We rent welding cells to steel fabricators by the month, and the units come back knocked, spattered and with worn cables.
We need a six-axis hollow-wrist MIG welding robot arm on its own stand, with wire supply, torch and seam tracker mounted.

1. Volume is 400 a year. Works cost is at most €15,000 for arm and stand, without controller, welding source, feeder, torch and tracker.
2. It carries 10 kg at the tool flange and reaches 1708 mm from its turning axis to the wrist centre. Our fixtures are laid out for that.
3. It turns through at least 300° on its foot. The three main axes reach at least 150°/s, and the three wrist axes at least 350°/s, also when they move together.
4. It returns to a taught point within 0.1 mm.
5. It takes our air-cooled torches: 350 A at 60% duty, a 36 mm cable that runs through the wrist, and 32 mm grip diameters. The tracker needs 24 V.
6. A 15 kg wire spool of 300 mm diameter travels with the robot.
7. The stand fits four M20 floor anchors on a 360 mm square and puts the robot's foot 250 mm above the floor, level with our positioners.
8. Total mass is at most 400 kg with a full spool, for our 500 kg stacker.
9. Supply is 220 V and 2.5 kW. Protection is IP54.
10. It stands unpowered in store for six months without losing its axis positions.
11. A slow run into the end of travel damages only cheap, replaceable pieces. Worn arm wiring is changed on site within half a shift, with the robot bolted down and its joints closed.
12. The maker is a general machine works. It cuts plain gears but no spiral ones, and tooling for this product may cost at most €60,000.

**Design reasoning**

**What the stretched arm asks**

1. The worst static pose is the arm stretched level with 10 kg at the flange. I estimate upper arm 35 kg, elbow 22, feeder 9, forearm 16 and wrist 7.
   - Shoulder: (35×0.36 + 22×0.86 + 9×0.62 + 16×1.24 + 7×1.55 + 10×1.64) × 9.81 = 826 N m.
   - Elbow: (22×0.14 − 9×0.10 + 16×0.52 + 7×0.83 + 10×0.92) × 9.81 = 250 N m.

**Dividing up 1708 mm**

2. The shoulder stands 170 mm ahead of the turning axis, the upper arm is 720 mm long, and the wrist centre is 220 mm above and 788 mm ahead of the elbow: 170 + 720 + √(220² + 788²) = 1708 mm. Axis 3 runs from −85° to +185° from square. At −85° the wrist centre is still 291 mm from axis 2, where shoulder drum and forearm knuckle need 115 + 63 = 178 mm, and at most 115 + 150 = 265 mm with the forearm rolled.

3. One upper arm stands on the right. A fork would need a second casting and a second pair of hubs, and strength doesn't call for it. If the full 2500 N m shoulder peak reached the narrowest section, a box of about 146 × 79 mm with 6 mm walls, it would give 2,500,000 / 96,600 ≈ 26 MPa, where ductile iron such as GJS-400-15 yields at 250 MPa. The harness slots lie near mid-depth, where bending is low.

4. The spool rides on the turntable and the feeder behind the elbow. A spool beside the feeder would add 15 × 9.81 × 0.62 = 91 N m at the shoulder, and only 42 N m is spare.

**Drives that survive rental**

5. Axes 1 to 3 have bought cycloidal reducers with their own main bearings. Strain-wave sets are lighter, but their thin flexible cup takes knocks less well. Axes 1 and 2 share one 2 kW motor type.

   | Axis | Ratio | Need, N m | Rated / peak, N m | Speed |
   |---|---|---|---|---|
   | 1 | 119.4 | inertia only | 735 / 2190 | 210°/s |
   | 2 | 141 | 826 | 868 / 2500 | 170°/s |
   | 3 | 126 | 250 | 322 / 960 | 220°/s |
   | 4 | 60 | 27, plus the forearm's own offset | 50 / 150 | 430°/s |
   | 5 | 60 | 27, with 10 kg 150 mm ahead of the flange | 28 / 80 | 450°/s |
   | 6 | 39.6 | 15, with 10 kg 150 mm off its axis | 17 / 50 | 720°/s |

6. The axis 1 bearing takes the shoulder's peak and the arm's weight at the 170 mm offset: 2500 + 99 × 9.81 × 0.17 ≈ 2700 N m, before inertia at that offset. It allows 4900 N m at peak.

**Keeping the middle open**

7. Cables rise through the axis 1 reducer in a 60 × 56 mm tube, which ten cables and the gas hose fill by a third. A loop outside the base would lie where trucks and spatter reach it. At least 540 mm of each cable is free to take the twist.

8. Axis 4 turns on a hollow shaft with a liner of 57 mm bore. Its motor hangs below the shaft and drives a ring gear round it; a coaxial motor would block the way. The maker cuts the 20 and 30 tooth spur pair. The spiral hypoid set is bought.

9. The wrist hangs on one beam at the right. A fork would put another beam, about 70 mm deep, on the left, where the torch must get into corners. Two 200 W motors in the forearm drive belts, sloping shafts and two equal hypoid sets. One ring bends the wrist; the other turns the flange through a bevel pair. Bending therefore also turns the flange, and the controller cancels this. With all wrist axes at 350°/s, motor 6 turns at 30 × 1.1 × (1.2 + 1) × 58.3 ≈ 4240 rpm, below its 5000.

10. The tightest place for the 36 mm torch cable is the flange's 43 mm acetal bush, with 3.5 mm all round.

**Current, dirt and crashes**

11. Welding current must not cross a bearing. The feeder stands on 20 mm insulators, the torch is gripped on insulating diameters, and shouldered washers separate the live wire's fittings from the guide arm.

12. Lip seals, O-rings and gaskets close the joints. A slit rubber disc closes round the cables above the tube.

13. Axes 1 to 3 end on 26 mm steel blocks. Each stands 10 mm deep in a recess, which takes the shear off its M10 screw. Four carry polyurethane sleeves. Blocks and sleeves are the cheap pieces to renew.

14. The arm harness is three trunks with 30 mm plugs. One after another they pass the upper arm's 34 mm slots and the tube, and meet their sockets under a cover on the base. No joint is opened.

15. A 2.4 Ah lithium cell behind a small door keeps the turn counts. At 0.3 mA for all six encoders it lasts 2400 / 0.3 = 8000 h, about eleven months.

**Metal and process at 400 a year**

16. The big hollow links are sand-cast. Die-casting tools for seven castings would not fit €60,000, and weldments would need many plates and straightening. Castings need about 1.5° draft, about 3 mm of stock on milled faces and openings for their cores.

17. Base, turntable and upper arm are iron: it is stiff, and its weight costs the shoulder nothing in the first two and up to 35 × 0.36 × 9.81 = 124 N m in the upper arm. Elbow, forearm, its cover and wrist are A356 aluminium. The 42 N m spare at the shoulder equals only 2.8 kg at the wrist, so iron there is out.

18. For the 0.1 mm target, pinion bearing pairs get spacers ground to their own housing for 0.01 mm preload, and dowels carry the tool point from flange to torch.

**Making**

- Stand: 20 mm plates and a 250 mm square tube, welded. Its top is too long for the mill, so the base is levelled on shims.
- Hollow shaft, rear cover, bearing cover and stop blocks: turned. Drive shafts: sawn.
- Spur gears: 16MnCr5, hobbed and case-hardened, with ground bores or seats.
- Motor plates, pinion block, holder arm and clamps: milled 6061.
- Flat covers and brackets: laser-cut, folded where needed.
- Gaskets: cut from NBR sheet.
- Bought: motors, reducers, hypoid and bevel sets, bearings, belts, couplings, seals, connectors, feeder, torch and tracker.

**Assembly and service**

1. Set the base on trestles, so that nobody reaches under a hanging load. Join reducer 1 to the turntable, lower both onto the base, and fit carrier screws and cable tube from below.
2. Close the floor. Then lift the base by its eye bolts onto the stand, with a spreader that keeps the slings off the turntable, and bolt it down. Draw in the fixed cables from behind and close the connector plate.
3. Fit motor 1, the shoulder drive and the upper arm.
4. Build elbow and wrist on the bench. Tension the belts there and set the motors into the forearm as one module.
5. Join forearm to elbow and elbow to upper arm.
6. Feed the trunks down, plug them in, grease and zero the axes.
7. Mount feeder, spool, torch and tracker.

**Check against the brief**

The model below doesn't have the stops of axes 4 to 6 and the split forearm cover yet. Both hold up its release, as do the capacitor store and the safety-rated limits, which sit in the controller.

- Cost: not costed; quotes to set against the €15,000 are needed before release. Sand castings, one upper arm, shared motor types and twin hypoid sets serve it.
- 10 kg: to be tested. With the load at the flange, the shoulder has 5% static margin on estimated masses, without the hanging cables. Axis 5 has 4% with the load 150 mm ahead, and falls short if the load also lies 150 mm to the side, as the drive of axis 6 then adds up to 15 / 1.2 = 12.5 N m. The masses have to be worked out with the cables, and the buyer asked how far to the side loads lie; if that far, axis 5 needs a stronger motor.
- Reach: met, 1708 mm.
- Turn: met, 340°; the stops leave 360 − 2 × 8.8 ≈ 342°. The cables twist by up to 170 / 0.54 ≈ 315° per metre, and have to be chosen and tested for it.
- Speeds: the motors' top speeds allow 170°/s or more on the main axes and 350°/s on the wrist axes together. Under load to be tested: lifting the stretched arm at 150°/s takes 826 × 2.62 / 0.8 ≈ 2.7 kW from a 2 kW motor. Its torque curve must show 826 / (141 × 0.8) ≈ 7.3 N m at 3525 rpm, and more for speeding up, or axis 2 needs a larger motor.
- 0.1 mm: to be tested.
- Torch, tracker and spool: the fits are met; the tracker has two sockets at the elbow, but cores for its 24 V still have to be assigned in the signal trunk; the warmth of the 70 mm² welding cable in the tube is to be tested.
- Anchors and foot height: the anchors are met, 360 mm square; the foot stands at 250 mm plus the levelling shims, so the column must become shorter by their thickness.
- Mass: the links and equipment add up to about 347 kg with a full spool, 53 kg below the limit; to be weighed.
- 220 V and 2.5 kW: missed at peaks. Lifting the stretched arm with axes 2 and 3 at full speed briefly takes (826 × 2.97 + 250 × 3.84) / 0.8 ≈ 4.3 kW, and at 150°/s still (826 + 250) × 2.62 / 0.8 ≈ 3.5 kW; speeding up takes more. The controller caps its draw from the mains at 2.5 kW and feeds these peaks from a capacitor store, whose size has to be worked out and tested.
- IP54: to be tested.
- Six months in store: about eleven by calculation; to be tested, as it rests on the encoders' standby current.
- Crash and wiring: axes 1 to 3 have replaceable stops. At peak torque, drive 2 presses on them with 2500 / 0.135 ≈ 18.5 kN and drive 3 with 960 / 0.113 ≈ 8.5 kN. That the cast recesses survive this isn't shown; it has to be calculated, and the torque near the ends limited to suit. Missed on axes 4 to 6, which have none and rely on the controller's limits. They need replaceable stops too, on axis 6 a trailing one, which leaves it just under two turns; the room for them has to be worked out. The three trunks can be changed as asked if their plugs pass beside the other cables in the tube; that and the half shift are to be tested. The cables of motors 1 and 2, feeder, welding current, gas and earth are drawn in from behind, with the connector plate off, and get their upper plugs afterwards; through the floor, they would ask for the base to come off its stand. The base's own earth lead stays on its lug. It is about 565 mm long where 355 mm would reach, so it lets the plate come 200 mm off. The leads from the plate to the trunks' sockets are only about 150 to 245 mm long, where 320 mm or more would be needed. So the service cover comes off first, the trunks are unplugged and their sockets lifted out of the clips, and the cables in the tube are loosened above it. Whether half a shift is enough has to be tested. Missed for the leads of motors 5 and 6: they ask for the forearm cover to come off, which also opens a gear room. The cover must be split at that room's wall, which costs another pattern; the place of the split between the cover's screws has to be worked out, and the seal along it has to be tested. The stops don't take the arm at full speed, and no single stop keeps the torch off the base. That is the controller's task: safety-rated limits on position, and on speed near the ends, cut the drives and set the brakes. Whether the encoders suit this has to be checked, and the stopping distances have to be tested.
- Tooling: not costed; the prices of all patterns and core boxes have to be added up against the €60,000. Patterns instead of dies serve it.

design.py (build123d, millimetres) builds the pieces and their assembly, and ends with product, the parts list, where each made piece names the folder of its shop programs. Part 1 of 6:

FILE: design.py
"""Six-axis hollow-wrist MIG welding robot, 10 kg, 1708 mm, on its pedestal with spool, feeder, torch and seam tracker."""

import math
from bisect import bisect
from functools import cache
from itertools import accumulate
from typing import NamedTuple

from build123d import *


X, Y, Z = Vector(1, 0, 0), Vector(0, 1, 0), Vector(0, 0, 1)
CUT = Mode.SUBTRACT

# ---- Axes. The arm faces -x; its left side is -y ----
PEDESTAL_H = 250
SHOULDER_X, SHOULDER_Z = -170, 480  # axis 2 from axis 1 and the base face
UPPER_ARM_L = 720
FOREARM_RISE, FOREARM_L = 220, 788  # 170 + 720 + hypot(220, 788) = 1708
FLANGE_L = 100
TURN, LEAN, LIFT, BEND = -90, 4, -1, -59
ZERO_LIFT = 15  # at the zero of axis 3 the forearm is raised so far from square to the upper arm, which it then clears over the whole range at any roll
LIFT_MIN, LIFT_MAX = ZERO_LIFT - 100, ZERO_LIFT + 170  # the ends of axis 3, counted from square like LIFT

BASE = Pos(0, 0, PEDESTAL_H)
ARM = BASE * Pos(SHOULDER_X, 0, SHOULDER_Z) * Rot(0, LEAN, 0)
ELBOW = ARM * Pos(0, 0, UPPER_ARM_L) * Rot(0, LIFT, 0)
FOREARM = ELBOW * Pos(0, 0, FOREARM_RISE)
WRIST = FOREARM * Pos(-FOREARM_L, 0, 0) * Rot(0, BEND, 0)

# ---- Shop sizes ----
STOCK, DRAFT, LEAD_IN, EDGE, REAM_UNDER = 3, 1.5, 0.8, 0.5, 0.2
PLAY, WIDE_PLAY = 0.04, 0.12  # come off a spigot that slides into a bored seat, and into a milled one over 100
PILOT_PLAY = 0.02  # the ground pilot of a motor or reducer is h7, and is drawn at the middle of that band
TIGHT = 0.02  # comes off a seat that a ball bearing or a dowel is pressed into
GLAND = 1.4  # a 45 degree gland of so many cords squeezes its O-ring by 18% and is 80% full
RIM_EDGE = 0.4  # the chamfer that breaks the outline of a plate or cover, or the mouth of an open hole
CAST_EDGE = STOCK + 1  # a cast chamfer that is larger than the stock, so that the milled face runs out blunt
FINE_PITCH = {20: 1.5}
PITCH = {3: 0.5, 4: 0.7, 5: 0.8, 6: 1, 8: 1.25, 10: 1.5, 12: 1.75, 16: 2, **FINE_PITCH}
TAP_DRILL = {3: 2.5, 4: 3.3, 5: 4.2, 6: 5, 8: 6.8, 10: 8.5, 12: 10.2, 16: 14, 20: 18.5}
CLEARANCE = {3: 3.4, 4: 4.5, 5: 5.5, 6: 6.6, 8: 9, 10: 11, 12: 13.5, 16: 17.5}
CAP_HEAD = {3: (5.5, 2.5), 4: (7, 3), 5: (8.5, 4), 6: (10, 5), 8: (13, 6), 10: (16, 8), 12: (18, 10), 16: (24, 14)}  # ISO 4762: head, key
COUNTERBORE = {3: 6.5, 4: 8, 5: 10, 6: 11, 8: 15, 10: 18, 12: 20, 16: 32}


def along(way, x=0.0, y=0.0, z=0.0):
    """The place at x, y, z whose own z points that way."""
    return Plane((x, y, z), x_dir=Y if way.X else X, z_dir=way).location


def circle(at, pcd, count, start=0.0):
    return [at * Rot(0, 0, start + 360 * k / count) * Pos(pcd / 2, 0, 0) for k in range(count)]


def corners(at, wide, high):
    return [at * Pos(a * wide / 2, b * high / 2, 0) for a in (-1, 1) for b in (-1, 1)]


FLIP = Rot(180, 0, 0)


class Cut(NamedTuple):
    """A round cut from the mouth at, whose z points out of the metal. kind: drill, dimple (blind), tap, ream, spot (flat-bottomed),
    face, bore, groove (in a bore), seat (H7, with a lead-in), or gland (only the lead-in, of a seat that is bored from its other end). cored: the diameter that is open beforehand.
    through: a tap or reamer runs out. island: the diameter that a face leaves standing. cord: of an O-ring that a flange squeezes into a lead-in.
    edge: the chamfer that breaks its mouth."""
    name: str
    kind: str
    at: Location
    d: float
    depth: float
    cored: float = 0
    through: bool = False
    island: float = 0
    cord: float = 0
    edge: float = 0

    @property
    def lead_in(self):
        return GLAND * self.cord or self.edge or LEAD_IN


def facing(name, at, d, cored=0, stock=STOCK + 3):
    """A round face that is cut down to at."""
    return Cut(name, "face", at * Pos(0, 0, stock), d, stock, cored)


class Land(NamedTuple):
    """A flat that is milled down to at, from x0 to x1 and y0 to y1; r is the cutter's radius, which stays in its corners."""
    name: str
    at: Location
    x0: float
    x1: float
    y0: float
    y1: float
    r: float = 10
    depth: float = STOCK + 3
    kind: str = "land"


def gate_flat(at, d, high=0.0):
    """The flat where a runner of diameter d is milled off a cast edge; at lies in the parting, and its y points into the piece."""
    return Land("Gate flat", at * Pos(0, 0, -d / 2 - 2), -d / 2 - 14, d / 2 + 14, -20.2, 0, depth=high or d + 4)


def edge_flat(at, inward, way, depth):
    """Breaks an edge that runs from at along way, with the side of an end mill; inward halves the corner."""
    inward = inward.normalized()
    return Land("Break the edge", Plane(at + inward * RIM_EDGE / math.sqrt(2), x_dir=inward.cross(way), z_dir=way).location, -12, 12, -20.2, 0, depth=depth)


class Screws(NamedTuple):
    """A set of cap screws in a link's frame: seats lie under the heads, and the thread begins grip below them."""
    name: str
    size: int
    length: int
    grip: float
    frame: Location
    seats: list

    @property
    def copies(self):
        return [f"{self.name}-{k + 1}" for k in range(len(self.seats))]

    def clear(self, start=0.0, through=None):
        """Clearance holes, from start below the heads."""
        depth = self.grip - start if through is None else through
        return [Cut(self.name, "drill", s * Pos(0, 0, -start), CLEARANCE[self.size], depth) for s in self.seats]

    def sunk(self, depth, d=0.0):
        """Counterbores or spot faces for the heads."""
        return [Cut(self.name, "spot", s * Pos(0, 0, depth), d or COUNTERBORE[self.size], depth) for s in self.seats]

    def tapped(self, through=0.0):
        depth = through or math.ceil(self.length - self.grip + 2 * PITCH[self.size])
        return [Cut(self.name, "tap", s * Pos(0, 0, -self.grip), self.size, depth, through=bool(through)) for s in self.seats]


def seen_from(place, *cuts):
    return [c._replace(at=place.inverse() * c.at) for group in cuts for c in group]


def from_behind(holes):
    return [c._replace(at=c.at * Pos(0, 0, -c.depth) * FLIP) for c in holes]


def countersunk(holes):
    return [c._replace(edge=RIM_EDGE) for c in holes]


def mouths(holes):
    """Only the chamfers at the mouths of holes."""
    return [c._replace(kind="gland") for c in countersunk(holes)]


def stud_hole(name, at, size, depth, through=False):
    return Cut(name, "tap", at, size, depth, through=through)


def dowel_holes(places, d, depth, through=False):
    return [Cut("Dowel", "ream", p, d, depth, through=through) for p in places]


def dowel_slot(first, at, d, depth, travel=0.6):
    """A dowel that only clocks stands in a short slot, which points to the first dowel or to the pilot."""
    toward = (at.inverse() * first).position
    return Land("Dowel slot", at * Pos(0, 0, -depth) * Rot(0, 0, math.degrees(math.atan2(toward.Y, toward.X)) - 90), -d / 2 - 0.01, d / 2 + 0.01, -d / 2 - travel, d / 2 + travel, r=d / 2, depth=depth)


def dowel_pair(places, d, depth):
    """A round hole for the first dowel and a slot for the second."""
    return [*dowel_holes(places[:1], d, depth), dowel_slot(*places, d, depth)]


def drill_depth(cut):
    """Taps and reamers in blind holes need drilled room under their tips."""
    return cut.depth + (0 if cut.through else 2 * PITCH[cut.d] if cut.kind == "tap" else 1 if cut.kind == "ream" else 0)


def spun(points, at=Location()):
    """The solid of an (r, z) outline about the z of at."""
    return Solid.revolve(Face(Wire.make_polygon([(r, 0, z) for r, z in points])), 360, Axis.Z).moved(at)


def cutter(cut):
    if cut.kind == "land":
        outline = Wire.make_polygon([(x, y, 0) for x, y in rect(cut.x0, cut.x1, cut.y0, cut.y1)])
        return Solid.extrude(Face(outline).fillet_2d(cut.r, outline.vertices()), Z * cut.depth).moved(cut.at)
    r, deep = cut.d / 2, -cut.depth
    if cut.kind in ("tap", "ream") and not cut.through:
        core, end = (TAP_DRILL[cut.d] if cut.kind == "tap" else cut.d - REAM_UNDER) / 2, -drill_depth(cut)
        return spun([(0, 0), (r, 0), (r, deep), (core, deep), (core, end), (0, end - core * math.tan(math.radians(20)))], cut.at)
    if cut.kind == "dimple":
        return spun([(0, 2), (r, 2), (r, deep), (0, deep - r * math.tan(math.radians(31)))], cut.at)
    if cut.kind == "seat":
        return spun([(0, 0), (r + cut.lead_in, 0), (r, -cut.lead_in), (r, deep), (0, deep)], cut.at)
    if cut.kind == "gland":
        return spun([(0, 0), (r + cut.lead_in, 0), (r - 1, -cut.lead_in - 1), (0, -cut.lead_in - 1)], cut.at)
    return spun(rect(cut.island / 2, r, deep, 0), cut.at)


def machine(cuts):
    """Takes faces, bores and holes out of the part in hand."""
    cuts = [*cuts, *[c._replace(kind="gland") for c in cuts if c.kind in ("drill", "spot") and c.edge]]
    for kinds in (("land",), ("face",), ("bore",), ("seat",), ("gland", "groove", "spot"), ("drill", "dimple", "tap", "ream")):
        if tools := [cutter(c) for c in cuts if c.kind in kinds]:
            add(tools, mode=CUT)


def threads(cuts):
    """The tapped holes among cuts, as product lists them."""
    return [{"male": False, "d": c.d, "pitch": PITCH[c.d], "from": list(c.at.position), "to": list((c.at * Pos(0, 0, -c.depth)).position)} for c in cuts if c.kind == "tap"]


def turn(points, at=Location(), mode=Mode.ADD):
    """Revolves an (r, z) outline about the z of at."""
    with BuildSketch(Plane(at * Rot(90, 0, 0))) as outline:
        with BuildLine():
            Polyline(*points, close=True)
        make_face()
    revolve(outline.sketch, Axis(at), mode=mode)


def rod(d, z0, z1, at=Location(), bore=0.0, mode=Mode.ADD):
    turn([(bore / 2, z0), (d / 2, z0), (d / 2, z1), (bore / 2, z1)], at, mode)


def slab(points, z0, z1, at=Location(), r=0.0, taper=0.0, mode=Mode.ADD):
    """Extrudes a polygon with corners of radius r from z0 to z1 of at."""
    with BuildSketch(Plane(at * Pos(0, 0, z0))) as outline:
        with BuildLine():
            Polyline(*points, close=True)
        make_face()
        if r:
            fillet(outline.vertices(), r)
    extrude(outline.sketch, amount=abs(z1 - z0), dir=Plane(at).z_dir * math.copysign(1, z1 - z0), taper=taper, mode=mode)


def end_face(shape, way):
    """The flat face that lies furthest that way."""
    return shape.faces().filter_by(Plane(origin=(0, 0, 0), z_dir=way)).sort_by(Axis((0, 0, 0), way))[-1]


def broken(blank, *ways):
    """The blank with the outline of its face toward each way chamfered."""
    with BuildPart() as piece:
        add(blank)
        chamfer([e for way in ways for e in end_face(piece.part, way).outer_wire().edges()], RIM_EDGE)
    return piece.part


def screw_head(d, at, high=2.5):
    """The head of a bought unit's own screw."""
    turn([(0, -1), (d / 2, -1), (d / 2, high - 0.6), (d / 2 - 0.6, high), (0, high)], at)
    hexagon(0.45 * d, high - 1.5, high, at, CUT)


def rect(x0, x1, y0, y1):
    return [(x0, y0), (x1, y0), (x1, y1), (x0, y1)]


def square(side):
    return rect(-side / 2, side / 2, -side / 2, side / 2)


def octagon(side, corner):
    a, b = side / 2, side / 2 - corner
    return [(a, -b), (a, b), (b, a), (-b, a), (-a, b), (-a, -b), (-b, -a), (b, -a)]


SIDE = along(-Y)  # outlines in x and z; its own z is -y
END = along(X)  # outlines in y and z; its own z is x


class Lathe(NamedTuple):
    """A turned piece from z = start: outside and inside are steps (diameter, up to z). Every corner that stands out is chamfered."""
    start: float
    outside: list
    inside: list = []
    edge: float = EDGE

    @property
    def end(self):
        return self.outside[-1][1]

    def side(self, steps, out):
        points, z = [], self.start
        for k, (d, to) in enumerate(steps):
            r = d / 2
            drops = [out * (r - steps[j][0] / 2) if 0 <= j < len(steps) else 9 for j in (k - 1, k + 1)]
            first, last = (min(self.edge, drop / 2) if drop > 0.3 else 0 for drop in drops)
            points += [(r - out * first, z), (r, z + first)] if first else [(r, z)]
            points += [(r, to - last), (r - out * last, to)] if last else [(r, to)]
            z = to
        return points

    @property
    def outline(self):
        inner = self.side(self.inside, -1) if self.inside else [(0, self.start), (0, self.end)]
        return self.side(self.outside, 1) + inner[::-1]


# ---- Sculpted bodies: lofts through rows (x, y0, y1, z0, z1, fullness, parting) ----
def section(x, y0, y1, z0, z1, n, mid, slope):
    """The outline across x. n: 2 is an ellipse, 6 nearly square. Both halves lean in from the parting by the draft."""
    y, half, edges = (y0 + y1) / 2, (y1 - y0) / 2, []
    for high, power in zip((z1 - mid, z0 - mid), n):
        lean = min(slope * abs(high), 0.6 * half)
        turns = [k * math.pi / 400 for k in range(401)]
        rise = [abs(math.sin(t)) ** (2 / power) if 0 < k < 400 else 0 for k, t in enumerate(turns)]
        fine = [Vector(x, y + (half - lean * r) * math.copysign(abs(math.cos(t)) ** (2 / power), math.cos(t)), mid + high * r) for t, r in zip(turns, rise)]
        run = [0, *accumulate((b - a).length for a, b in zip(fine, fine[1:]))]
        spots = [(bisect(run, s := run[-1] * k / 12) - 1, s) for k in range(1, 12)]
        points = [fine[0], *(fine[i] + (fine[i + 1] - fine[i]) * ((s - run[i]) / (run[i + 1] - run[i])) for i, s in spots), fine[-1]]
        ways = [Vector(0, -lean, way * high).normalized() * (run[-1] / 12) for way in (1, -1)]
        edges.append(Edge.make_spline(points, ways, parameters=list(range(13)), scale=False))
    return Wire(edges)


def rounded(row, depth, how):
    """Rows that close an end as a barrel about "y" or "z"."""
    x, y0, y1, z0, z1, n, mid = row
    y, out = (y0 + y1) / 2, []
    for f in (0.12, 0.2, 0.3, 0.4, 0.5, 0.6, 0.7, 0.8, 0.87, 0.93, 0.97, 0.99, 1):
        fy, fz = {"y": (1, f), "z": (f, 1 - (1 - f) ** 4 * 0.4)}[how]
        out.append((x + depth * (1 - math.sqrt(1 - f * f)), y + (y0 - y) * fy, y + (y1 - y) * fy, mid + (z0 - mid) * fz, mid + (z1 - mid) * fz, n, mid))
    return out


def even(rows):
    """Rows at even steps, on curves that pass through the given ones and never overshoot them."""
    flat = [(*r[:5], *(r[5] if isinstance(r[5], tuple) else (r[5], r[5])), r[6]) for r in rows]
    steps = [math.hypot(b[0] - a[0], max(abs(v - u) for u, v in zip(a[1:5], b[1:5]))) for a, b in zip(flat, flat[1:])]
    rates = [[(v - u) / h for u, v in zip(a, b)] for a, b, h in zip(flat, flat[1:], steps)]
    slopes = [rates[0], *([2 * p * q / (p + q) if p * q > 0 else 0 for p, q in zip(a, b)] for a, b in zip(rates, rates[1:])), rates[-1]]
    out, count = [], min(max(round(sum(steps) / 18), 12), 40)
    for i in range(count):
        s, k = i * sum(steps) / (count - 1), 0
        while k < len(steps) - 1 and s > steps[k]:
            s, k = s - steps[k], k + 1
        t, h = s / steps[k], steps[k]
        r = [(1 + 2 * t) * (1 - t) ** 2 * a + t * (1 - t) ** 2 * h * p + t * t * (3 - 2 * t) * b + t * t * (t - 1) * h * q for a, b, p, q in zip(flat[k], flat[k + 1], slopes[k], slopes[k + 1])]
        out.append((*r[:5], (r[5], r[6]), r[7]))
    return out


def body(rows, mid=0.0, wall=0.0, start=None, end=None, at=Plane.XY):
    """A smooth solid through rows, parted at mid; with wall, the room inside it. start, end: (depth, axis) of a barrel."""
    rows = [(*r, mid) for r in rows]
    near = lambda rows, k: (rows[max(k - 1, 0)], rows[min(k + 1, len(rows) - 1)])
    if wall:
        slope = lambda k, i: (near(rows, k)[1][i] - near(rows, k)[0][i]) / (near(rows, k)[1][0] - near(rows, k)[0][0])
        rows = [(r[0], *(r[i] + wall * math.hypot(1, slope(k, i)) * (1 if i % 2 else -1) for i in range(1, 5)), *r[5:]) for k, r in enumerate(rows)]
    if start:
        rows = rounded((rows[0][0] + wall, *rows[0][1:]), start[0] - wall, start[1]) + rows[1:]
    if end:
        rows = rows[:-1] + rounded((rows[-1][0] - wall, *rows[-1][1:]), wall - end[0], end[1])[::-1]
    rows = even(rows)
    steep = [min(math.hypot(1, max(abs(b[1] - a[1]), abs(b[2] - a[2])) / (b[0] - a[0])), 4) for a, b in (near(rows, k) for k in range(len(rows)))]
    return Solid.make_loft([at * section(*r, math.tan(math.radians(DRAFT)) * s) for r, s in zip(rows, steep)])


UPRIGHT = Plane((0, 0, 0), x_dir=Z, z_dir=Y)  # rows are z, x0, x1, y0, y1
TAN_DRAFT = math.tan(math.radians(DRAFT))


def barrel(r, y0, y1, at, edge=6.0, mid=0.0):
    """A drum about the z of at, drafted both ways from the parting at mid, with broken rims."""
    r0, r1 = r - (mid - y0) * TAN_DRAFT, r - (y1 - mid) * TAN_DRAFT
    with BuildSketch(Plane(at * Rot(90, 0, 0))) as outline:
        Polygon((0, y0), (r0, y0), (r, mid), (r1, y1), (0, y1), align=None)
        fillet([v for v in outline.vertices() if v.X > 1 and abs(v.Y - mid) > 1], edge)
    revolve(outline.sketch, Axis(at))


def drum(r, z0, z1, at, edge, end):
    """A drum about the z of at that is parted along its axis: both ends lean in from y = 0. The rim at end 0 or 1 is rounded."""
    lean, wide = (r + 1) * TAN_DRAFT, r + 1
    with BuildPart() as shape:
        rod(2 * r, z0 - 0.5, z1 + 0.5)
        fillet(shape.faces().sort_by(Axis.Z)[-end].edges(), edge + 1)
        slab([(0, z0), (wide, z0 + lean), (wide, z1 - lean), (0, z1), (-wide, z1 - lean), (-wide, z0 + lean)], -wide, wide, END, mode=Mode.INTERSECT)
    return at * shape.part


def boss(d, z0, z1, at, edge=0.0):
    """A cast boss from its root at z0 to z1, drafted; edge is the chamfer of its rim."""
    rim = [(d / 2, z1 - math.copysign(edge, z1 - z0))] * bool(edge)
    turn([(0, z0), (d / 2 + (abs(z1 - z0) - edge) * TAN_DRAFT, z0), *rim, (d / 2 - edge, z1), (0, z1)], at)


def cast_chamfer(r, z0, z1, at):
    """Chamfers the end z1 of a drum from its radius r at z0."""
    way = math.copysign(1, z1 - z0)
    turn([(r + 1, z0 - way), (r + 1, z1 + way), (r - abs(z1 - z0) - 1, z1 + way)], at, CUT)


def cast_corner(at, x, y):
    """Chamfers the stock along the z of at, where the finished piece has a corner that points toward x, y."""
    slab([(-9 * x, 8 * y), (8 * x, -9 * y), (8 * x, 8 * y)], -70, 70, at, mode=CUT)


def pad(points, z0, z1, at, r, edge=CAST_EDGE, taper=DRAFT, mode=Mode.ADD):
    """A cast pad from its root at z0 to z1, drafted, with a chamfered rim."""
    with BuildPart() as shape:
        slab(points, z0, z1, r=r, taper=taper)
        chamfer(shape.edges().group_by(Axis.Z)[-1 if z1 > z0 else 0], edge)
    add(at * shape.part, mode=mode)


def flange(at, outline, t, r):
    """Folds a flange up square at the y axis of at. The flat lies at x < 0 from z = 0 to t; outline is (y, height above the bend)."""
    root = [y for y, high in outline if high == 0]
    with BuildSketch(Plane(at * Pos(0, max(root), 0) * Rot(90, 0, 0))) as bend:
        with Locations((0, t + r)):
            Circle(r + t)
            Circle(r, mode=CUT)
            Rectangle(r + t, r + t, align=(Align.MIN, Align.MAX), mode=Mode.INTERSECT)
    extrude(bend.sketch, amount=max(root) - min(root))
    slab(outline, r, r + t, at * Pos(0, 0, t + r) * END)


class Folded(NamedTuple):
    """A piece of sheet t thick: a floor, and flanges (place, outline) folded up at radius r."""
    floor: list
    flanges: list
    t: float
    r: float
    holes: list


def folded(sheet):
    with BuildPart() as piece:
        slab(sheet.floor, 0, sheet.t)
        for at, outline in sheet.flanges:
            flange(at, outline, sheet.t, sheet.r)
        machine(sheet.holes)
    return piece.part


def turned(shape, cuts=()):
    with BuildPart() as piece:
        turn(shape.outline)
        machine(cuts)
    return piece.part


class Spur(NamedTuple):
    """Involute teeth of 20 degrees from z0 to z1."""
    module: float
    teeth: int
    z0: float
    z1: float
    backlash: float = 0.1

    @property
    def pitch_r(self):
        return self.module * self.teeth / 2

    @property
    def tip_d(self):
        return self.module * (self.teeth + 2)


def hob(gear):
    """Cuts the tooth gaps; a tooth stands on +x."""
    angle, r = math.radians(20), gear.pitch_r
    base, root, tip = r * math.cos(angle), r - 1.25 * gear.module, r + 1.2 * gear.module
    involute = lambda a: math.tan(a) - a
    half_gap = lambda at: (math.pi * gear.module / 2 + gear.backlash) / (2 * r) - involute(angle) + involute(math.acos(min(base / at, 1)))
    foot = max(base, root + 0.3 * gear.module)
    flank = [(at * math.cos(half_gap(at)), at * math.sin(half_gap(at))) for at in (foot + (tip - foot) * k / 5 for k in range(6))]
    floor = (root, root * math.sin(half_gap(foot)) - 0.2 * gear.module)
    with BuildSketch() as gap:
        with BuildLine():
            Spline(*flank)
            Spline(*[(x, -y) for x, y in flank])
            Line(flank[-1], (flank[-1][0], -flank[-1][1]))
            Polyline(flank[0], floor, (floor[0], -floor[1]), (flank[0][0], -flank[0][1]))
        make_face()
    with BuildSketch(Plane.XY.offset(gear.z0)) as gaps:
        with PolarLocations(0, gear.teeth, start_angle=180 / gear.teeth):
            add(gap.sketch)
    extrude(gaps.sketch, amount=gear.z1 - gear.z0, mode=CUT)


KEYS = {10: (3, 1.4), 12: (4, 1.8), 14: (5, 2.3), 17: (5, 2.3), 19: (6, 2.8), 22: (6, 2.8)}  # DIN 6885: width, depth in the hub


def keyway(bore, z0, z1):
    wide, deep = KEYS[round(bore)]
    slab(rect(0, bore / 2 + deep, -wide / 2, wide / 2), z0, z1, mode=CUT)


KEY_L = 12


def keyseat(at, wide, deep, long=KEY_L):
    return Land("Keyseat", at, -wide / 2, wide / 2, -long / 2, long / 2, r=wide / 2 - 0.01, depth=deep)


def fitted_key(shaft, z0, z1):
    """The key that a bought shaft comes with."""
    wide, deep = KEYS[shaft]
    slab(rect(0, shaft / 2 + deep - 0.3, -wide / 2 + 0.01, wide / 2 - 0.01), z0, z1)


# ======== Standard parts and bought units ========
@cache
def make_cap_screw(size, length):
    head, key = CAP_HEAD[size]
    tip = 0.12 * size
    with BuildPart() as screw:
        turn([(0, -length), (size / 2 - tip, -length), (size / 2, tip - length), (size / 2, 0), (head / 2, 0), (head / 2, 0.9 * size), (head / 2 - 0.08 * size, size), (0, size)])
        with BuildSketch(Plane.XY.offset(size)):
            RegularPolygon(key / 2, 6, major_radius=False)
        extrude(amount=-0.55 * size, mode=CUT)
    return screw.part


def fitted(screws):
    return [screws.frame * seat * make_cap_screw(screws.size, screws.length) for seat in screws.seats]


def hexagon(flats, z0, z1, at=Location(), mode=Mode.ADD):
    with BuildSketch(Plane(at * Pos(0, 0, z0))) as outline:
        RegularPolygon(flats / 2, 6, major_radius=False)
    extrude(outline.sketch, amount=z1 - z0, mode=mode)


@cache
def make_set_screw(size, length):
    with BuildPart() as screw:
        turn([(0, -length), (0.35 * size, -length), (size / 2, 0.15 * size - length), (size / 2, 0), (0, 0)])
        hexagon(size / 2, -size / 2, 0, mode=CUT)
    return screw.part


@cache
def make_nut(size, flats, high):
    with BuildPart() as nut:
        hexagon(flats, 0, high)
        turn([(size / 2, 0), (flats / 2, 0), (0.58 * flats, 0.2 * high), (0.58 * flats, 0.8 * high), (flats / 2, high), (size / 2, high)], mode=Mode.INTERSECT)
    return nut.part


@cache
def make_ring(bore, d, high):
    return turned(Lathe(0, [(d, high)], [(bore, high)], edge=0.2))


@cache
def make_dowel(d, length):
    return turned(Lathe(0, [(d, length)], edge=d / 10))


@cache
def make_key(wide, long=KEY_L):
    with BuildPart() as key:
        with BuildSketch():
            SlotOverall(long - 0.04, wide, rotation=90)
        extrude(amount=wide)
    return key.part


@cache
def make_o_ring(bore, cord):
    with BuildPart() as ring:
        Torus((bore + cord) / 2, cord / 2)
    return ring.part


def gland_ring(frame, seat):
    return frame * seat.at * Pos(0, 0, -0.4 * seat.cord) * make_o_ring(seat.d, seat.cord)


@cache
def make_lip_seal(shaft, d, wide):
    """Its lip looks along +z, at the grease."""
    a, b, k = shaft / 2, d / 2, min(1, (d - shaft) / 12, wide / 7)
    with BuildPart() as seal:
        turn([(a + k, 0), (b, 0), (b, wide), (b - 1.6 * k, wide), (b - 1.6 * k, 1.6 * k), (a + 2.4 * k, 1.6 * k), (a + 2 * k, wide - 1.5 * k), (a + 0.8 * k, wide - 1.5 * k), (a - 0.15, wide - 3 * k), (a + k, 2 * k)])
    return seal.part


@cache
def make_ball_ring(bore, d, wide, inner):
    """One ring of a sealed ball bearing."""
    race, rim = (bore + 0.32 * (d - bore)) / 2, (bore + 0.7 * (d - bore)) / 2
    with BuildPart() as ring:
        if inner:
            turn(Lathe(0, [(2 * race, wide)], [(bore, wide)], edge=0.3).outline)
            rod(2 * race + 1, wide / 3, 2 * wide / 3, bore=2 * race)
        else:
            turn([(race + 0.03, 0.3), (rim, 0.3), (rim, 0), (d / 2 - 0.3, 0), (d / 2, 0.3), (d / 2, wide - 0.3), (d / 2 - 0.3, wide), (rim, wide), (rim, wide - 0.3), (race + 0.03, wide - 0.3)])
            rod(2 * race + 1.06, wide / 3 - 0.03, 2 * wide / 3 + 0.03, mode=CUT)
    return ring.part


B6000, B7000, B7001, B6003, B6903, B6814 = (10, 26, 8), (10, 26, 8), (12, 28, 8), (17, 35, 10), (17, 30, 7), (70, 90, 10)  # bore, outside, width
PRELOAD = 0.01


def inner_spacer(bearing, d, apart):
    """The sleeve between the inner rings of two bearings, through which a nut or screw clamps them. Each housing's shoulders
    are gauged with its bearings in them, and its spacer is ground to that length less the preload."""
    return Lathe(bearing[2], [(d, apart - PRELOAD)], [(bearing[0] + 0.5, apart - PRELOAD)], edge=0.3)


def roller_ring(size, inner, cuts):
    """One ring of a crossed roller bearing with drilled rings: bore, outside, width, roller circle."""
    bore, d, wide, rollers = size
    r, v, gap = rollers / 2, wide / 5, 0.05 if inner else -0.05
    track = [(r - 20 * gap, 0), (r - 20 * gap, wide / 2 - v), (r - gap, wide / 2 - v), (r + v / 2 - gap, wide / 2), (r - gap, wide / 2 + v), (r - 20 * gap, wide / 2 + v), (r - 20 * gap, wide)]
    back = (bore if inner else d - PLAY) / 2
    corner = back + math.copysign(0.6, gap)
    with BuildPart() as ring:
        turn([*track, (corner, wide), (back, wide - 0.6), (back, 0.6), (corner, 0)])
        machine(cuts)
    return ring.part


class Servo(NamedTuple):
    """An AC servo motor: its flange face is z = 0, its shaft points to +z and its leads leave on +x."""
    side: float
    pilot: float
    pcd: float
    bolt: int
    flange: float
    shaft: float
    shaft_l: float
    stator_l: float
    brake_l: float
    encoder_l: float
    sockets: tuple = ()
    cap: float = 0.86  # the encoder cap, as a share of the side
    built_in: bool = False  # it has a tapped flange, and flat sockets in place of flying leads

    @property
    def length(self):
        return self.stator_l + self.brake_l + self.encoder_l

    @property
    def leads(self):
        """Where the power and the encoder lead leave."""
        return along(X, self.side / 2, 0, 24 - self.stator_l - self.brake_l) if self.sockets else along(X, self.side / 2, 0, 10 - self.stator_l), along(X, (self.cap / 2 - 0.03 * (not self.built_in)) * self.side, 0, self.encoder_l / 2 - self.length)

    def screws(self, name, length, frame, place):
        return Screws(name, self.bolt, length, self.flange, frame, circle(place * Pos(0, 0, -self.flange) * FLIP, self.pcd, 4, 45))


SERVO_130 = Servo(130, 110, 145, 8, 12, 22, 45, 125, 52, 38, sockets=(30, 22))  # 2 kW
SERVO_80 = Servo(80, 70, 90, 6, 8, 19, 35, 86, 32, 24, cap=0.96)  # 1 kW
SERVO_60L = Servo(60, 50, 70, 5, 7, 14, 30, 78, 30, 20)  # 400 W
SERVO_60S = Servo(60, 50, 70, 5, 7, 11, 30, 52, 26, 19, built_in=True)  # 200 W
SOCKET_L, LEAD_BOX, FLAT_PLUG_L = 16, 7, 12


def motor_frame(m, z0, z1):
    """The square frame, with its corners relieved for the screws."""
    notch = m.pcd / 2 / math.sqrt(2) - CAP_HEAD[m.bolt][0] / 2 - 1
    with BuildSketch(Plane.XY.offset(z0)) as outline:
        Rectangle(m.side, m.side)
        with GridLocations(m.side + 2 * notch, m.side + 2 * notch, 2, 2):
            RectangleRounded(m.side, m.side, m.bolt, mode=CUT)
    extrude(outline.sketch, amount=z1 - z0)


def motor_lead(m, k):
    if m.sockets:
        rod(m.sockets[k] + 10, -4, 4, m.leads[k])
        rod(m.sockets[k], 4, SOCKET_L, m.leads[k])
    elif m.built_in:
        flat_socket(m.leads[k], 0, Mode.ADD)
    else:
        slab(rect(-9, 9, -7, 7), -2, LEAD_BOX, m.leads[k], r=2)


def flat_socket(at, play, mode):
    """A socket with one corner cut as its key, and a ramped catch at each end."""
    x, y = 7 + play, 5 + play
    slab([(-x, -y), (x, -y), (x, y - 2), (x - 2, y), (-x, y)], -1, 4 + play, at, mode=mode)
    slab([(-x - 0.5, 2 - play), (x + 0.5, 2 - play), (x, 4), (-x, 4)], -2 - play, 2 + play, at * SIDE, mode=mode)


@cache
def make_flat_plug(side):
    """A latching plug that lies flat on the motor; its lead leaves along x, to that side."""
    with BuildPart() as plug:
        slab(rect(*sorted((-8.5 * side, FLAT_PLUG_L * side)), -7, 7), 0, LEAD_BOX, r=2)
        flat_socket(Location(), 0.05, CUT)
    return plug.part


def flange_holes(m):
    holes = m.screws("", 0, None, Location()).clear()
    return [c._replace(kind="tap", d=m.bolt, through=True) for c in holes] if m.built_in else holes


@cache
def make_stator(m):
    with BuildPart() as stator:
        slab(square(m.side), -m.flange, 0, r=m.bolt)
        rod(m.pilot - PILOT_PLAY, 0, 5 if m.side > 100 else 3)
        motor_frame(m, -m.stator_l, -m.flange)
        if not m.sockets:
            motor_lead(m, 0)
        rod(0.56 * m.side + 1, 6 - m.stator_l, -m.flange - 6, mode=CUT)
        rod(m.shaft + 0.06, -m.stator_l, 10, mode=CUT)
        machine(flange_holes(m))
    return stator.part


@cache
def make_brake(m):
    back = -m.stator_l - m.brake_l
    with BuildPart() as brake:
        motor_frame(m, back, -m.stator_l)
        if m.sockets:
            motor_lead(m, 0)
        rod(0.6 * m.side + 2, -m.stator_l - 9.3, -m.stator_l - 3.7, mode=CUT)
        rod(m.shaft + 0.06, back, -m.stator_l, mode=CUT)
    return brake.part


@cache
def make_encoder(m):
    front = m.encoder_l - m.length
    with BuildPart() as encoder:
        slab(octagon(m.cap * m.side, 0.3 * m.cap * m.side), -m.length, front, r=m.bolt / 2)
        chamfer(encoder.edges().group_by(Axis.Z)[0], m.side / 40)
        motor_lead(m, 1)
        rod(0.5 * m.side, 5 - m.length, front, mode=CUT)
        for place in circle(Pos(0, 0, -m.length), 0.66 * m.side, 4, 45):
            rod(0.07 * m.side, 0, 2, place, mode=CUT)
            screw_head(0.055 * m.side, place * Pos(0, 0, 2) * FLIP, 2)
    return encoder.part


SHAFT_FLAT = 1


@cache
def make_rotor(m):
    """Shaft, magnets, brake disc and encoder disc."""
    code = m.encoder_l - m.length - 6
    with BuildPart() as rotor:
        turn(Lathe(code, [(0.4 * m.side, code + 2), (m.shaft, -m.stator_l - 9), (0.6 * m.side, -m.stator_l - 4), (m.shaft, 7 - m.stator_l), (0.56 * m.side, -m.flange - 7), (m.shaft, m.shaft_l)]).outline)
        if m.shaft in KEYS:
            fitted_key(m.shaft, 0.4 * m.shaft_l, m.shaft_l - 2)
            machine(shaft_end(m))
        else:
            slab(rect(m.shaft / 2 - SHAFT_FLAT, m.shaft, -m.shaft, m.shaft), 12, m.shaft_l, mode=CUT)
    return rotor.part


def shaft_end(m):
    return [stud_hole("Shaft end", Pos(0, 0, m.shaft_l), 6, 16)] if m.shaft >= 19 else []


PLUG_L = {30: 96, 22: 84}


@cache
def make_motor_plug(socket):
    """A keyed round plug with coupling nut and backshell; it goes over the socket from z = 0."""
    long = PLUG_L[socket]
    return turned(Lathe(0, [(socket + 10, 22), (socket + 3, long - 30), (socket + 7, long - 14), (socket - 4, long)], edge=1.5), [Cut("Socket", "spot", FLIP, socket, SOCKET_L - 4)])


ANGLED_L = 58


def plug_outlet(socket):
    return along(X, 0, 0, 20 + socket / 2)


@cache
def make_angled_plug(socket):
    """The same plug with a right-angle backshell, whose cable leaves along +x."""
    with BuildPart() as plug:
        turn(Lathe(0, [(socket + 10, 17), (socket + 3, socket + 23)], edge=1.5).outline)
        turn(Lathe(0, [(socket, ANGLED_L - 26), (socket + 6, ANGLED_L - 12), (socket - 4, ANGLED_L)], edge=1.5).outline, plug_outlet(socket))
        machine([Cut("Socket", "spot", FLIP, socket, SOCKET_L - 4)])
    return plug.part


class Cycloid(NamedTuple):
    """A cycloidal reducer: z = 0 is the seat of its case flange, and its output points to +z."""
    flange_d: float
    flange_t: float
    pilot_d: float
    pilot_l: float
    collar_d: float
    output_d: float
    output_z: float
    bore: float
    cranks: tuple  # the circle, the diameter and the first angle of its three crank bores


RV_100C = Cycloid(250.5, 18, 199, 12, 198, 160, 60, 73, (112, 14, 0))  # flanges as sold
RV_100N = Cycloid(208, 22, 179, 34, 172, 151, 40, 26, (72, 14, 90))
RV_42N = Cycloid(159, 18, 136, 28, 131, 118, 33, 22, (42, 10, 90))
CORD, GROOVE_W, GROOVE_DEEP, RING_Z = 2.5, 3.4, 2, -6.5  # static O-rings, 20% squeeze


def cycloid_case(c, cuts):
    with BuildPart() as case:
        turn(Lathe(-c.pilot_l, [(c.pilot_d - PILOT_PLAY, 0), (c.flange_d, c.flange_t), (c.collar_d, c.output_z - 5)], [(c.output_d + 0.1, 8 - c.pilot_l), (c.output_d + 6.1, c.output_z - 16), (c.output_d + 0.1, c.output_z - 5)]).outline)
        rod(c.pilot_d + 2, RING_Z - GROOVE_W / 2, RING_Z + GROOVE_W / 2, bore=c.pilot_d - 2 * GROOVE_DEEP, mode=CUT)
        machine(cuts)
    return case.part


def cycloid_output(c, cuts):
    """Grease crosses the stage from face to face, along the cranks and the centre bore"""
    pcd, crank_d, first = c.cranks
    spigot = c.output_d - (WIDE_PLAY if c.output_d > 100 else PLAY)
    with BuildPart() as output:
        turn(Lathe(-c.pilot_l, [(c.output_d - PLAY, 8.05 - c.pilot_l), (c.output_d + 6, c.output_z - 16.05), (spigot, c.output_z)]).outline)
        rod(c.bore, -c.pilot_l, c.output_z, mode=CUT)
        for place in circle(Location(), pcd, 3, first):
            rod(crank_d, -c.pilot_l, c.output_z, place, mode=CUT)
        machine(cuts)
    return output.part


def input_gear(m, c, reach, screws):
    """The reducer's input gear, in its motor's coordinates; it reaches to z = reach."""
    with BuildPart() as gear:
        turn(Lathe(10, [(m.shaft + 13, m.shaft_l + 5), (c.bore - 1, reach)], [(m.shaft + 0.02, m.shaft_l), (CLEARANCE[screws.size], reach)], edge=0.4).outline)
        keyway(m.shaft, 10, m.shaft_l)
    return gear.part


# Hypoid teeth are spiral. The gears stand at their mounting distances, but their teeth are drawn without the depth at which they interlock,
# so their tips pass 0.3 apart; the ground shim that comes with each gear and sets its contact and backlash is drawn as part of it
def hypoid_ring(bore, seat, d, face, web, high, teeth, cuts):
    """A hypoid ring gear from its back at z = 0 to its tooth tips at z = high."""
    r, deep = d / 2, 1.7 if d < 100 else 2.4
    wide, skew = 0.42 * math.pi * (r - face / 2) / teeth, face * 0.55
    with BuildPart() as ring:
        turn([(bore / 2, 0), (seat / 2, 0), (seat / 2, 0.5), (r, 0.5), (r, high - deep), (r - face, high - deep), (r - face, web), (bore / 2, web)])
        with BuildSketch(Plane.XY.offset(high - deep)):
            with PolarLocations(0, teeth):
                Polygon((r - face + 0.5, -wide), (r - 1.5, skew - wide), (r - 1.5, skew + wide), (r - face + 0.5, wide), align=None)
        extrude(amount=deep)
        machine(cuts)
    return ring.part


def hypoid_head(d, long):
    """The two-start head of a hypoid pinion, from z = 0."""
    with BuildSketch() as lobes:
        Ellipse(d / 2, 0.34 * d)
    add(Solid.extrude_linear_with_rotation(lobes.face(), (0, 0, 0), (0, 0, long), 450))


BEVEL_MODULE, BEVEL_FACE = 2, 10


def bevel_teeth(teeth, mate):
    """The toothed rim of a bevel gear about z, with the apex of its pitch cone at the origin and a tooth on +x."""
    cone, pitch = math.atan2(teeth, mate), math.pi * BEVEL_MODULE
    far = BEVEL_MODULE * math.hypot(teeth, mate) / 2
    point = lambda reach, high: (reach * (math.sin(cone) + high / far * math.cos(cone)), reach * (math.cos(cone) - high / far * math.sin(cone)))
    flanks = [(-2.7, -0.33 * pitch), (0, -0.22 * pitch), (1.8, -0.08 * pitch), (1.8, 0.08 * pitch), (0, 0.22 * pitch), (-2.7, 0.33 * pitch)]
    ends = [Wire.make_polygon([(point(reach, h)[0], w * reach / far, point(reach, h)[1]) for h, w in flanks]) for reach in (far - BEVEL_FACE + 0.3, far - 0.3)]
    tooth = Solid.make_loft(ends, ruled=True)
    return [point(far - BEVEL_FACE, -5), point(far - BEVEL_FACE, -2.4), point(far, -2.4), point(far, -5)], [Rot(0, 0, 360 * k / teeth) * tooth for k in range(teeth)]


BELT_PITCH, BELT_W, BELT_T, PULLEY_HUB, PULLEY_L = 3, 9, 1.4, 8, 19  # 3GT


def pulley_r(teeth):
    return teeth * BELT_PITCH / math.pi / 2 - 0.38


PULLEY_SCREW = stud_hole("Set screw", along(X, 11, 0, PULLEY_HUB / 2), 4, 7, through=True)


@cache
def make_pulley(teeth, bore):
    r = pulley_r(teeth)
    with BuildPart() as pulley:
        rod(22, 0, PULLEY_HUB)
        with BuildSketch(Plane.XY.offset(PULLEY_HUB)):
            Circle(r)
            with PolarLocations(r - 0.3, teeth):
                Circle(0.9, mode=CUT)
        extrude(amount=PULLEY_L - PULLEY_HUB)
        if teeth < 30:
            rod(2 * r + 3.6, PULLEY_L - 0.7, PULLEY_L)
        rod(bore + 0.02, 0, PULLEY_L, mode=CUT)
        if bore in KEYS:
            keyway(bore, 0, PULLEY_L)
        machine([PULLEY_SCREW])
    return pulley.part


def belt_span(long, teeth, mate):
    """The distance between two pulleys at which a belt of that length is taut."""
    free, skew = long - (teeth + mate) * BELT_PITCH / 2, (mate - teeth) * BELT_PITCH / (2 * math.pi)
    return (free + math.sqrt(free ** 2 - 8 * skew ** 2)) / 4


def make_belt(apart, teeth, mate):
    """The belt's back round a pulley at the origin and its mate on +x."""
    with BuildPart() as belt:
        with BuildSketch():
            for grow, mode in ((BELT_T, Mode.ADD), (0, CUT)):
                a, b = pulley_r(teeth) + grow, pulley_r(mate) + grow
                sin = (a - b) / apart
                cos = math.sqrt(1 - sin * sin)
                with BuildLine():
                    ThreePointArc((a * sin, a * cos), (-a, 0), (a * sin, -a * cos))
                    Line((a * sin, -a * cos), (apart + b * sin, -b * cos))
                    ThreePointArc((apart + b * sin, -b * cos), (apart + b, 0), (apart + b * sin, b * cos))
                    Line((apart + b * sin, b * cos), (a * sin, a * cos))
                make_face(mode=mode)
        extrude(amount=BELT_W)
    return belt.part


LUG_T, LUG_END = 1, Pos(10.5, 0, 12)


def make_earth_lug():
    """A crimped ring terminal for M5, bent square."""
    with BuildPart() as lug:
        slab(rect(-5, 14, -5, 5), 0, LUG_T, r=4)
        rod(5.4, -12, 0, LUG_END)
        rod(CLEARANCE[5], 0, LUG_T, mode=CUT)
    return lug.part


def earth_screw(name, frame, lug):
    return Screws(name, 5, 10, LUG_T, frame, [lug * Pos(0, 0, LUG_T)])


WELD_CABLE_D, HARNESS_D, CLIP_T = 18, 30, 2  # 70 mm2; a corrugated sleeve


def clip_eye(d):
    return along(Y, d / 2 + 16, 0, d / 2 + 1 + CLIP_T)


@cache
def make_cable_clip(d):
    """A rubber-lined P-clip; the cable runs along y."""
    reach = clip_eye(d).position.X
    with BuildPart() as clip:
        slab(rect(-8, reach, -8, 8), 0, CLIP_T)
        rod(d + 5, -8, 8, clip_eye(d), bore=d)
        rod(CLEARANCE[6], 0, CLIP_T, mode=CUT)
    return clip.part


@cache
def make_spacer(size, flats, long):
    with BuildPart() as spacer:
        hexagon(flats, 0, long)
        rod(size, -2 * size, 0)
        rod(size, long - 2.5 * size, long, mode=CUT)
    return spacer.part


HOLD_D = 8  # holes that hold a casting on the mill


def make_blanking_plug():
    return turned(Lathe(-11, [(HOLD_D + 0.6, -1)], edge=1))


@cache
def make_grease_plug():
    with BuildPart() as plug:
        turn(Lathe(-7, [(8, 0), (13, 3)]).outline)
        hexagon(4, -1, 3, mode=CUT)
    return plug.part


STOP_D, STOP_H, STOP_SPIGOT, STOP_SEAT, SLEEVE_Z, SLEEVE_T = 26, 19, 10, 8, 2, 4
STOP_BLOCK = Lathe(-STOP_SPIGOT, [(STOP_D - PLAY, STOP_H)], [(CLEARANCE[10], STOP_SEAT), (17, STOP_H)])


def make_stop_block():
    return turned(STOP_BLOCK)


def make_buffer_sleeve():
    return make_ring(STOP_D - 0.8, STOP_D + 2 * SLEEVE_T, STOP_H - SLEEVE_Z - 1)


def stop_screws(name, frame, *places):
    return Screws(name, 10, 30, STOP_SEAT + STOP_SPIGOT, frame, [p * Pos(0, 0, STOP_SEAT) for p in places])


def stop_seats(screws, through=0.0):
    """A block stands in a socket, which takes the shear off its screw. Block and sleeve are renewed after a crash."""
    return [*[Cut("Stop recess", "bore", s * Pos(0, 0, -STOP_SEAT), STOP_D, STOP_SPIGOT) for s in screws.seats], *screws.tapped(through)]


def grease_ports(places, depth, sunk=5):
    """Each grease room has an inlet and an outlet. A cycloidal reducer lies between the two, and has a vent beside the port on its motor's side."""
    return [*[Cut("Grease plug", "spot", p * Pos(0, 0, sunk), 16, sunk) for p in places if sunk], *[stud_hole("Grease plug", p, 8, depth, through=True) for p in places]]


# ======== Pedestal and base (frame BASE; the connector box is the base's rear) ========
PLATE_T, PEDESTAL_W, COLUMN, COLUMN_WALL = 20, 420, 250, 8  # column and foot
PEDESTAL_Y = (-420, 440)  # too long for the mill, so the base is levelled on shims at its four bolts
FOOT, FOOT_T, FOOT_HOLES = 380, 23, 320
BODY, BODY_R, BODY_H, BASE_WALL = 292, 70, 171, 8
DECK_Z, DECK_UNDER, CARRIER_Z, FLOOR_Z, CARRIER_BOSS = 112, 89, 115, 16, 176
BOX_W, BOX_H, BOX_Y, BOX_UNDER = 240, 116, 426, 1.5
FLOOR_HOLE, FLOOR_COVER, FLOOR_RECESS, FLOOR_COVER_T = 220, 250, 8, 2
DISC_Z = 175  # the turntable's underside
GASKET_T, GASKET_GAP = 1, 0.8

REDUCER_1 = along(-Z, 0, 0, DISC_Z)
ANCHORS = corners(Pos(0, 0, PLATE_T - PEDESTAL_H), PEDESTAL_W - 60, PEDESTAL_W - 60)
BASE_BOLTS = Screws("Base bolt", 16, 40, FOOT_T - 2, BASE, corners(Pos(0, 0, FOOT_T - 2), FOOT_HOLES, FOOT_HOLES))
BASE_DOWEL, BASE_DOWELS = 12, circle(Location(), 336, 2)
CARRIER_SCREWS = Screws("Reducer 1 carrier screw", 12, 45, CARRIER_Z - DECK_UNDER, BASE, circle(along(-Z, 0, 0, DECK_UNDER), 132, 9, 20))
TUBE_SCREWS = Screws("Cable tube screw", 5, 16, 6, BASE, circle(along(-Z, 0, 0, DECK_UNDER - 6), 76, 4, 45))
FLOOR_COVER_AT = along(-Z, 0, 0, FLOOR_RECESS - GASKET_GAP)
FLOOR_SCREWS = Screws("Floor cover screw", 4, 10, FLOOR_COVER_T + GASKET_GAP, BASE, circle(FLOOR_COVER_AT * Pos(0, 0, FLOOR_COVER_T), 236, 6))
STOP_R1 = 195
BUFFER_1 = Pos(0, STOP_R1, DISC_Z - STOP_H - 3)
BUFFER_1_SCREW = stop_screws("Buffer screw 1", BASE, BUFFER_1)
BASE_LUG = along(-Z, 0, 0, DECK_UNDER) * Rot(0, 0, 200) * Pos(68, 0, 0)  # beside the cables that rise into the tube
BASE_EARTH_SCREW = earth_screw("Base earth screw", BASE, BASE_LUG)

PANEL_T, PANEL_W, PANEL_H = 3, 232, 110
PANEL = along(Y, 0, BOX_Y + GASKET_GAP, BOX_H / 2)  # the connector plate's inner face
PANEL_SCREWS = Screws("Connector plate screw", 4, 12, PANEL_T + GASKET_GAP, BASE, [PANEL * Pos(x, y, PANEL_T) for x in (-110, 0, 110) for y in (-49, 49)])
MOUTH_W, MOUTH_H = 208, 86
SHELL_32, SHELL_20, BACKSHELL_L = (50.8, 57.2, 44.5), (30, 40, 31), 48  # square flange sockets: barrel, flange, screw square
POWER, SIGNAL, WELDING, GAS_INLET, EARTH = Pos(-76, -14, 0), Pos(-26, -21, 0), Pos(-26, 21, 0), Pos(-62, 27, 0), Pos(-92, 33, 0)
SOCKETS = [(POWER, SHELL_32), (SIGNAL, SHELL_20), (WELDING, SHELL_20)]
SOCKET_SCREWS = Screws("Socket screw", 3, 6, 3, BASE, [s for p, shell in SOCKETS for s in corners(PANEL * p * Pos(0, 0, PANEL_T + 3), shell[2], shell[2])])
PANEL_LUG = PANEL * EARTH * FLIP * Rot(0, 0, 90)
PANEL_EARTH_SCREW = Screws("Plate earth screw", 5, 10, PANEL_T, BASE, [PANEL * EARTH * Pos(0, 0, PANEL_T)])
WINDOW, WINDOW_W, WINDOW_H = Pos(52, 0, 0), 84, 68
DOOR, DOOR_T, DOOR_W, DOOR_H = PANEL * WINDOW * Pos(0, 0, PANEL_T + GASKET_GAP), 2, 100, 86
DOOR_SCREWS = Screws("Battery door screw", 3, 6, DOOR_T + GASKET_GAP, BASE, corners(DOOR * Pos(0, 0, DOOR_T), DOOR_W - 8, DOOR_H - 8))
BOARD_W, BOARD_H, BOARD_T, BOARD_HOLES, STANDOFF_L = 42, 62, 1.6, (33, 53), 8
BOARD = DOOR * Pos(19, 0, DOOR_T - STANDOFF_L) * FLIP
BOARD_SCREWS = Screws("Board screw", 3, 6, BOARD_T, BASE, corners(BOARD * Pos(0, 0, BOARD_T), *BOARD_HOLES))

BOARD_PLUGS = [(0, 23), (0, -20)]  # from the cell, to the encoders
STANDOFFS = corners(BOARD * Pos(0, 0, -STANDOFF_L), *BOARD_HOLES)
HOLDER, HOLDER_EAR = DOOR * Pos(-22, 0, 0) * FLIP, 7
HOLDER_SCREWS = Screws("Cell holder screw", 3, 8, DOOR_T, BASE, [HOLDER * Pos(x, 0, -DOOR_T) * FLIP for x in (-13, 13)])
CELL_D, CELL_L, HOLDER_FLOOR = 14.5, 50.5, 2  # size AA
CELL = HOLDER * Pos(0, CELL_L / 2, HOLDER_FLOOR + CELL_D / 2) * Rot(90, 0, 0)
# The arm harness is three trunks, for motor 3, for motors 4 to 6 and for the signals. Each ends in a plug that passes the upper arm's slots and the cable tube,
# and meets its socket under a cover in the box's roof
TRUNKS, TRUNK_PLUG_D, TRUNK_PLUG_L, TRUNK_SOCKET_D, TRUNK_SOCKET_L, TRUNK_THREAD = {"wrist": 12, "signal": 12, "motor 3": 8}, 30, 60, 26, 50, (24, 12)
SERVICE, SERVICE_W, SERVICE_L, SERVICE_RIM, SERVICE_T = Pos(53, 303, BOX_H + 2), 102, 120, 11, 3
SERVICE_OUTLINE = rect(-SERVICE_W / 2 - SERVICE_RIM, SERVICE_W / 2 + SERVICE_RIM, -SERVICE_L / 2 - SERVICE_RIM, SERVICE_L / 2 + SERVICE_RIM)
SERVICE_COVER_AT = SERVICE * Pos(0, 0, GASKET_GAP)
SERVICE_SCREWS = Screws("Service cover screw", 4, 12, SERVICE_T + GASKET_GAP, BASE,
                        [SERVICE_COVER_AT * Pos(a * (SERVICE_W + SERVICE_RIM) / 2, b * (SERVICE_L + SERVICE_RIM) / 2, SERVICE_T) for a in (-1, 0, 1) for b in (-1, 0, 1) if a or b])
TRUNK_CLIPS, TRUNK_CLIP_H, TRUNK_CLIP_FOOT = [Pos(SERVICE.position.X + x, 252, BASE_WALL) for x in (-34, 0, 34)], 24, 5
TRUNK_SOCKETS = {name: clip * along(Y, 0, -27, TRUNK_CLIP_H) for name, clip in zip(TRUNKS, TRUNK_CLIPS)}  # their mouths
TRUNK_PLUGS = {name: socket * Pos(0, 0, TRUNK_THREAD[1]) * FLIP for name, socket in TRUNK_SOCKETS.items()}
TRUNK_CLIP_SCREWS = Screws("Socket clip screw, thread lock", 4, 10, TRUNK_CLIP_FOOT, BASE, [c * Pos(0, 0, TRUNK_CLIP_FOOT) for c in TRUNK_CLIPS])

ANCHOR_HOLES = countersunk([Cut("Anchor", "drill", BASE * a, 22, PLATE_T) for a in ANCHORS])  # for M20 floor anchors
TOP_AT, COLUMN_L = Pos(0, 0, -PLATE_T), PEDESTAL_H - 2 * PLATE_T
TOP_CUTS = seen_from(TOP_AT, BASE_BOLTS.tapped(through=PLATE_T), dowel_holes(BASE_DOWELS, BASE_DOWEL - TIGHT, PLATE_T, True))
TOP_MOUTHS = mouths(from_behind([c for c in TOP_CUTS if c.kind == "tap"]))


def pedestal_top_blank():
    with BuildPart() as top:
        slab(rect(-PEDESTAL_W / 2, PEDESTAL_W / 2, *PEDESTAL_Y), 0, PLATE_T, r=20)
        rod(40, 0, PLATE_T, mode=CUT)  # vent of the column
        machine(TOP_CUTS + TOP_MOUTHS)
    return top.part


def make_pedestal_top():
    return broken(pedestal_top_blank(), Z, -Z)


def make_pedestal_column():
    with BuildPart() as column:
        with BuildSketch():
            RectangleRounded(COLUMN, COLUMN, 2 * COLUMN_WALL)
            RectangleRounded(COLUMN - 2 * COLUMN_WALL, COLUMN - 2 * COLUMN_WALL, COLUMN_WALL, mode=CUT)
        extrude(amount=COLUMN_L)
    return column.part


def pedestal_foot_blank():
    with BuildPart() as foot:
        slab(square(PEDESTAL_W), 0, PLATE_T, r=20)
        rod(200, 0, PLATE_T, mode=CUT)
        machine(ANCHOR_HOLES)
    return foot.part


def make_pedestal_foot():
    return broken(pedestal_foot_blank(), Z, -Z)


@cache
def base_skin():
    """The casting's outside, with its stock."""
    with BuildPart() as skin:
        for z in (-STOCK, FOOT_T):
            slab(square(FOOT), BOX_UNDER, z, r=30, taper=DRAFT)
        fillet(skin.edges().group_by(Axis.Z)[-1], 2)
        slab(square(BODY), FOOT_T, BODY_H, r=BODY_R, taper=DRAFT)
        fillet([e for e in skin.edges().filter_by_position(Axis.Z, FOOT_T - 0.1, FOOT_T + 0.1) if max(abs(e.center().X), abs(e.center().Y)) < BODY / 2 + 1], 5)
        with BuildPart() as box:
            side, end, corner = BOX_W / 2 + 3, BOX_Y + 5.5, 7
            slab([(-side, 0), (side, 0), (side, end - corner), (side - corner, end), (corner - side, end), (-side, end - corner)], BOX_UNDER, BOX_H, taper=DRAFT)
            fillet(box.edges().group_by(Axis.Z)[-1].sort_by(Axis.Y)[1:], 5)
        pad([(x + math.copysign(1.5, x), y + math.copysign(1.5, y)) for x, y in SERVICE_OUTLINE], -8, STOCK, SERVICE, r=7.5)
        boss(56, BOX_H - 1, BUFFER_1.position.Z + STOCK, Pos(0, STOP_R1, 0), CAST_EDGE)
        inside = BODY - 2 * BASE_WALL - 2 * (BODY_H - FOOT_T) * TAN_DRAFT
        slab(square(inside), BODY_H, DECK_Z, r=BODY_R - 12, taper=DRAFT, mode=CUT)
        fillet([e for e in skin.edges().filter_by_position(Axis.Z, DECK_Z - 0.1, DECK_Z + 0.1) if max(abs(e.center().X), abs(e.center().Y)) < inside / 2], 5)
        boss(CARRIER_BOSS, DECK_Z, CARRIER_Z + 3 + STOCK, Location())
        fillet([e for e in skin.edges().filter_by(GeomType.CIRCLE).filter_by_position(Axis.Z, DECK_Z - 0.1, DECK_Z + 0.1) if CARRIER_BOSS < 2 * e.radius < CARRIER_BOSS + 2], 4)
    return skin.part
